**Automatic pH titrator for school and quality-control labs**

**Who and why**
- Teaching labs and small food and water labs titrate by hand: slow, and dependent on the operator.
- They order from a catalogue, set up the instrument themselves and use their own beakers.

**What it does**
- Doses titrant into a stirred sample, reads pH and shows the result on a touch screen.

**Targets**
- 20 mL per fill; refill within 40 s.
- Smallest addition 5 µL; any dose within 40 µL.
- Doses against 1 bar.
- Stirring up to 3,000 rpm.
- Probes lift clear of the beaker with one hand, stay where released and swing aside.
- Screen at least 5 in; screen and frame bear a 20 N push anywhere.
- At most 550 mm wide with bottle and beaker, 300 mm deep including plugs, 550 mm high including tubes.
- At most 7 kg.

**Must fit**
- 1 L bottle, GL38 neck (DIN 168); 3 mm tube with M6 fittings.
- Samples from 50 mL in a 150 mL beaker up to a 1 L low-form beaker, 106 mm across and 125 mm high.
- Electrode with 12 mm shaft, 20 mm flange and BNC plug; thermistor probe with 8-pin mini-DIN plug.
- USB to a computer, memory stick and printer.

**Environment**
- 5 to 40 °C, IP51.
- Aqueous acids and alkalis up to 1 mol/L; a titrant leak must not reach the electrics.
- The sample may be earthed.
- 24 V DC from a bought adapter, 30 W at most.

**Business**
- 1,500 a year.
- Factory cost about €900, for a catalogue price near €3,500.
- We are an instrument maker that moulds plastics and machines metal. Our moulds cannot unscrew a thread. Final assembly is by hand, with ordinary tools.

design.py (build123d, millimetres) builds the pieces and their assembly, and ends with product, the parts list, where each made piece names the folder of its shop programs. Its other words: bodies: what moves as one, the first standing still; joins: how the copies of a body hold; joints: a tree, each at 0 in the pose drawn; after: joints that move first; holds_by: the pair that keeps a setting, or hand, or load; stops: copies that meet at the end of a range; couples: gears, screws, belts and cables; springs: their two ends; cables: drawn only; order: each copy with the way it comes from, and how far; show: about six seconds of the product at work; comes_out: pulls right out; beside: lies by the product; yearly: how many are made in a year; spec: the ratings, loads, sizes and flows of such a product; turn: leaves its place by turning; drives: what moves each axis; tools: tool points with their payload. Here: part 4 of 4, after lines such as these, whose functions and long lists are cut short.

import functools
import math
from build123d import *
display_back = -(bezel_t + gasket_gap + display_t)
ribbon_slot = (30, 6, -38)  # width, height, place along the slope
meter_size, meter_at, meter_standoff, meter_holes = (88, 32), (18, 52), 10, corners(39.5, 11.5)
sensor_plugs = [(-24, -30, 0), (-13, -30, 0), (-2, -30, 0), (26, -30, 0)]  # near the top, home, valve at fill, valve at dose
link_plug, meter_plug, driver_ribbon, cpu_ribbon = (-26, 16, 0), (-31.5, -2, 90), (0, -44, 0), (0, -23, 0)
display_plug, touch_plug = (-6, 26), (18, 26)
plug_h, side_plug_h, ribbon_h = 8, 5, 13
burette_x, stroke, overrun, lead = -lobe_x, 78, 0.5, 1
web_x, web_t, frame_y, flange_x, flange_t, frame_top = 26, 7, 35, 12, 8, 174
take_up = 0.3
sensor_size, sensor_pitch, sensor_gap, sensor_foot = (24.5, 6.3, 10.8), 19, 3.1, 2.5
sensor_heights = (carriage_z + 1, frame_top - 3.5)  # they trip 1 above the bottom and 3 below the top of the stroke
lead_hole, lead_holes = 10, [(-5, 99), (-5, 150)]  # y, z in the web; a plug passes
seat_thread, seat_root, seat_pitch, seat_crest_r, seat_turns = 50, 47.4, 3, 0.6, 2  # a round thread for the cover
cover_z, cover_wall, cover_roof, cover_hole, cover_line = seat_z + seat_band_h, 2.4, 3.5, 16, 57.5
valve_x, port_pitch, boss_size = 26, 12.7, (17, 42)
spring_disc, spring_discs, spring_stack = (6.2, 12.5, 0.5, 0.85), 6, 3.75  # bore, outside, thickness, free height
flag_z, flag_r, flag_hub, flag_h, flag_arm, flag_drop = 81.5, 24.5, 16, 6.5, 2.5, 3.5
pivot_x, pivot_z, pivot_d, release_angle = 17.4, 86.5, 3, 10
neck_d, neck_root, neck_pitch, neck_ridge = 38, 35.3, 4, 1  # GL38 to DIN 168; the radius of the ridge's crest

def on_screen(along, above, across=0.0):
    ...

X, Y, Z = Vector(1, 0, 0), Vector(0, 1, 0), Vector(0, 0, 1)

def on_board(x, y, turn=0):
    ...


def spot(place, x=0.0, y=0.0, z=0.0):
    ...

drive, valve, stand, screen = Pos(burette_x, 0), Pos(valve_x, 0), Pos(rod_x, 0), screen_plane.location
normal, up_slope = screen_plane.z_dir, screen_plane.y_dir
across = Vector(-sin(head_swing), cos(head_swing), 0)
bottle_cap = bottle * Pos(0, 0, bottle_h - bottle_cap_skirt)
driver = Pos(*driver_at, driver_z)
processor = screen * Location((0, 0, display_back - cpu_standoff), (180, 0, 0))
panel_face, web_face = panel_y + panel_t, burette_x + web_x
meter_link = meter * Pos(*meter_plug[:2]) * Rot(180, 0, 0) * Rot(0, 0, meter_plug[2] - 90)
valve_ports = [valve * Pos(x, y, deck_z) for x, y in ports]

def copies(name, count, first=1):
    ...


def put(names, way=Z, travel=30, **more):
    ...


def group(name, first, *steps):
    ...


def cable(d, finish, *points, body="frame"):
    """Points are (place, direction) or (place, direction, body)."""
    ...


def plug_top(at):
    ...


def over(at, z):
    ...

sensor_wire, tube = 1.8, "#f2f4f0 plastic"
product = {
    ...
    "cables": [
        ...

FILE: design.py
        cable(sensor_wire, "grey plastic", ((web_face - 7, lead_holes[0][0], sensor_heights[0] + sensor_size[1] / 2), Z), ((web_face, *lead_holes[0]), X), ((web_face + web_t + 1, *lead_holes[0]), X), ((-11, -28, 86), (0.2, -1, -0.4)),
              (over(sensor_plugs[1], 55), -Z), (plug_top(sensor_plugs[1]), -Z)),
        cable(sensor_wire, "grey plastic", ((valve_x - flag_r - 5, -sensor_size[1] / 2, 78), -Y), ((-2, -32, 78), -Y), (over(sensor_plugs[2], 50), -Z), (plug_top(sensor_plugs[2]), -Z)),
        cable(sensor_wire, "grey plastic", ((valve_x + flag_r + 5, -sensor_size[1] / 2, 78), -Y), ((54, -32, 78), -Y), (over(sensor_plugs[3], 55), -Z), (plug_top(sensor_plugs[3]), -Z)),
        cable(1, "grey plastic", (spot(meter_link, y=-2.25, z=side_plug_h / 2), -Z), ((meter_at[0] + meter_plug[0], 20, 31.5), -Y), ((-9, 8, 34), -Y), (plug_top(link_plug), -Z)),
        cable(1, "grey plastic", (spot(processor * on_board(*cpu_ribbon), z=ribbon_h), -normal), ((1, -82, 48), (0, -1, -0.5)), ((2, -128, 27), (0, -1, -0.2)), ((3, -150, 22), -Z), ((5, -130, 18), Y), ((7, -92, 22), Y), ((8, -84, 18), -Z), ((9, -95, 14), -Y),
              ((10, -135, 15.5), -Y), ((11, -141, 12.5), -Z), ((12, -132, 10), Y), ((14, -90, 10.5), Y), ((16, -77, 22), Z), ((17, -70, 39), (0, 1, 0.3)), (spot(driver * on_board(*driver_ribbon), z=ribbon_h), -Z)),
        *[cable(0.4, "#c98a2b plastic", (on_screen(ribbon_slot[2], display_back, x / 2), -normal), (on_screen(ribbon_slot[2], display_back - 6, x / 2), -normal), (spot(processor * on_board(x, y), y=3, z=1), up_slope))
          for x, y in (display_plug, touch_plug)],
    ],
    "order": [
        group("carriage", "Carriage-1", put(copies("Guide bush", 2), Z, 15), put("Drive nut-1", Z, 20), put("Push rod-1", Z, 10), put(copies("Push rod screw", 4), Z, 20), put("Clasp-1", Z, 15)),
        group("seat", "Burette seat-1", put("Push rod seal-1", -Z, 30), put("Push rod bush-1", -Z, 25), put("Top plate-1", -Z, 15), put(copies("Seat screw", 4), -Z, 20)),
        group("block", "Motor block-1", put(["Stepper caps-1", "Stepper stator-1", "Lead screw-1"], -Z, 140), put(copies("Stepper screw", 4), Z, 40),
              put(copies("Guide rod", 2), Z, 20), put(copies("Stop sleeve", 2), Z, 110), put("@carriage", Z, 110)),
        group("drive", "Drive frame-1", put(copies("Light barrier", 2), -X, 25), put(copies("Sensor screw", 4), -X, 15), put("@block", -X, 50), put(copies("Block screw", 4), X, 20), put("@seat", Z, 60), put(copies("Top plate screw", 4), Z, 20), put("Seat gasket-1", Z, 70)),
        group("driver", "Driver board-1", put(driver_parts, Z, 10)),
        group("meter", "Measuring board-1", put(meter_parts, Y, 10), put("Shield-1", -Y, 10)),
        group("panel", "Rear panel-1", put(copies("Panel standoff", 4), Y, 15), put("@meter", -Y, 30), put(copies("Meter screw", 4), -Y, 10), put("Panel gasket-1", Y, 10)),
        group("valve head", "Valve body-1", put(["Bearing inner ring-1", "Bearing outer ring-1"], Z, 35), put("Valve spindle-1", Z, 50), put(copies("Rotor pin", 3), Z, 25), put("Valve flag-1", -Z, 20), put("Flag set screw-1", -X, 30),
              *[put(disc, Z, 25) for disc in copies("Disc spring", spring_discs)], put("Thrust disc-1", Z, 20), put("Valve rotor-1", Z, 30), put("Valve stator-1", Z, 10), put("Stator plate-1", Z, 15), put("Drain seal-1", -Z, 10), put("Drain barb-1", -Z, 10)),
        group("valve", "Valve bracket-1", put(["Valve motor-1", "Valve motor shaft-1"], -Z, 20), put(copies("Valve motor screw", 2), Z, 10), put(copies("Light barrier", 2, 3), Z, 10), put(copies("Sensor screw", 4, 5), Z, 15),
              put(copies("Pillar", 4), Z, 10), put(copies("Pillar screw", 4), -Z, 12), put("@valve head", Z, 25), put(copies("Stator screw", 4), Z, 45), put("Spindle set screw-1", Y, 35), put("Port gasket-1", Z, 15)),
        group("processor", "Processor board-1", put("Ribbon connector-1", -normal, 10)),
        group("bracket", "Display bracket-1", put(copies("Short standoff", 4), normal, 12), put("@processor", -normal, 10), put(copies("Processor screw", 4), -normal, 10)),
        group("lower", "Lower housing-1", put(copies("Insert", 2, 3), -Z, 10), put("Power button-1", X, 35), put("Power button nut-1", -X, 30)),
        group("housing", "Upper housing-1", put(copies("Insert", 2), -Z, 15), put("Deck panel-1", Z, 25), put(copies("Deck screw", 4), -Z, 15), put("Screen bezel-1", -normal, 40), put("Screen gasket-1", -normal, 40),
              put(["Touch screen-1", "Display case-1"], -normal, 40), put("@bracket", -Z, 50), put(copies("Bracket screw", 4), -Z, 20)),
        group("lever", "Release button-1", put("Brake pad-1", Z.cross(across), 10)),
        group("probe head", "Probe head-1", put("Head spring-1", Z, 20), put("@lever", Z, 20), put("Pivot pin-1", -across, 32), put("Ribbed collar-1", -Z, 20)),
        group("stand", "Stand rod-1", put("Rod flange-1", -Z, 120), put("Rod gasket-1", -Z, 120), put("Key pin-1", -Y, 25), put("Stop collar-1", Z, 230), put("Thumb screw-1", -X, 15), put("@probe head", Z, 215), put("Rod cap-1", Z, 15)),
        group("sheath", "Stirrer sheath-1", put("Stirrer bush-1", -Z, 12), put("Stirrer seal-1", -Z, 6)),
        group("stirrer", ["Stirrer motor-1", "Stirrer motor shaft-1"], put("Stirrer shaft-1", -Z, 15), put("Stirrer handle-1", -Z, 215), put("@sheath", -Z, 130), put("Paddle-1", -Z, 15), put("Lead ferrule-1", Z, 15), put("Stirrer cap-1", Z, 15)),
        group("dispenser", "Dispenser body-1", put("Dispenser stem-1", -Z, 15), put("Dispenser tube-1", Z, 200), put("Dispenser tip-1", -Z, 10), put("Black fitting-2", Z, 15)),
        group("plunger", "Piston rod-1", put("Lip energiser-1", Z, 20), put("Piston head-1", Z, 20)),
        group("burette cap", "Burette cap-1", put("Cap ring-1", Z, 15)),
        group("holder", "Bottle holder-1", put(copies("Holder foot", 4), -Z, 10)),
        group("bottle", "Bottle-1", put("Bottle cap-1", Z, 30, lead=neck_pitch, at=spot(bottle_cap)), put("Dip tube-1", Z, 220), put(["White fitting-2", "Vent plug-1"], Z, 15)),
        {"put": ["Base plate-1"]},
        put(copies("Base standoff", 4), -Z, 15), put(copies("Drain barb", 2, 2), Z, 10),
        put("@drive", Z, 20), put(copies("Frame screw", 4), -Z, 15),
        put("Rod socket-1", Z, 20), put(copies("Socket foot screw", 3), -Z, 15),
        put("@panel", Z, 20), put(copies("Panel screw", 2), Y, 12),
        {"put": ["@driver"], "path": [[0, -25, 0], [0, 0, 15], [0, -90, 0]]}, put(copies("Driver screw", 4), Z, 12), put("Socket gasket-1", Y, 20),
        put("@valve", Z, 110), put(copies("Valve bracket screw", 2), X, 12), put(copies("Socket top screw", 2), Z, 12), put("Lug screw-1", Y, 12), put(copies("Lead bush", 2), X, 12),
        {"put": ["@lower"], "path": [[0, 4, 0], [0, 0, 245]]},  # it comes down clear of the top plate and the panel's gasket, and is then pushed forward onto that
        put(copies("Foot", 2, 3), -Z, 10), put(copies("Rear foot screw", 2), -Z, 20),
        put("@housing", Z, 210), put(copies("Tower screw", 2), -Z, 110), put(copies("Foot", 2), -Z, 10), put(copies("Front foot screw", 2), -Z, 55),
        put("@stand", Z, 110), put("Rod screw-1", -Z, 45),
        put("@plunger", -Y, 35), put("Burette glass-1", Z, 35), put("@burette cap", Z, 15), put("Burette cover-1", Z, 180, lead=seat_pitch, at=spot(drive, z=cover_z)),
        put(["White fitting-1", "Blue fitting-1", "Black fitting-1", "Blue fitting-2"], Z, 15),
        put("Beaker-1", X, 120),
        put("@stirrer", Z, 140), put("@dispenser", Z, 130), put(["Electrode shaft-1", "Electrode cap-1", "Electrode head-1", "Electrode boot-1"], Z, 130), put(["Temperature probe handle-1", "Temperature probe stem-1"], Z, 130),
        put("@holder", Z, 20), put("@bottle", Z, 65),
        put("Mains adapter-1", Z, 20), put(["Power plug-1", "Stirrer plug-1", "Electrode plug-1", "Temperature plug-1"], Y, 12),
    ],
    "show": [
        {"move": {"release": release_angle}, "seconds": 0.3},
        {"move": {"head.slide": 120}, "seconds": 0.8},
        {"move": {"head.turn": -30}, "seconds": 0.4},
        {"move": {"head.turn": 0}, "seconds": 0.4},
        {"move": {"head.slide": 0}, "seconds": 0.8},
        {"move": {"release": 0}, "seconds": 0.3},
        {"move": {"piston": stroke, "stirrer": 2160}, "seconds": 2.4, "steady": True},
        {"move": {"valve": 180}, "seconds": 0.5},
        {"move": {"piston": -take_up, "stirrer": 3240}, "seconds": 1.2, "steady": True},
        {"move": {"piston": 0}, "seconds": 0.2},
        {"move": {"valve": 0}, "seconds": 0.5},
    ],
    "beside": ["Beaker-1", "Mains adapter-1", "Bottle holder-1"],
    "spec": {
        "grams": 5670, "volts": 24, "watts": 30, "ip": 51,
        "loads": [{"joint": "piston", "newtons": 140}],
        "flows": [{"of": "water", "bar": 1, "in": spot(valve_ports[1], z=1), "out": spot(valve_ports[2], z=1), "open": {"valve": 0}, "shut": {"valve": 180}, "bore": 1},
                  {"of": "water", "bar": 1, "in": spot(valve_ports[0], z=1), "out": spot(valve_ports[1], z=1), "open": {"valve": 180}, "shut": {"valve": 0}, "bore": 1}],
    },
}
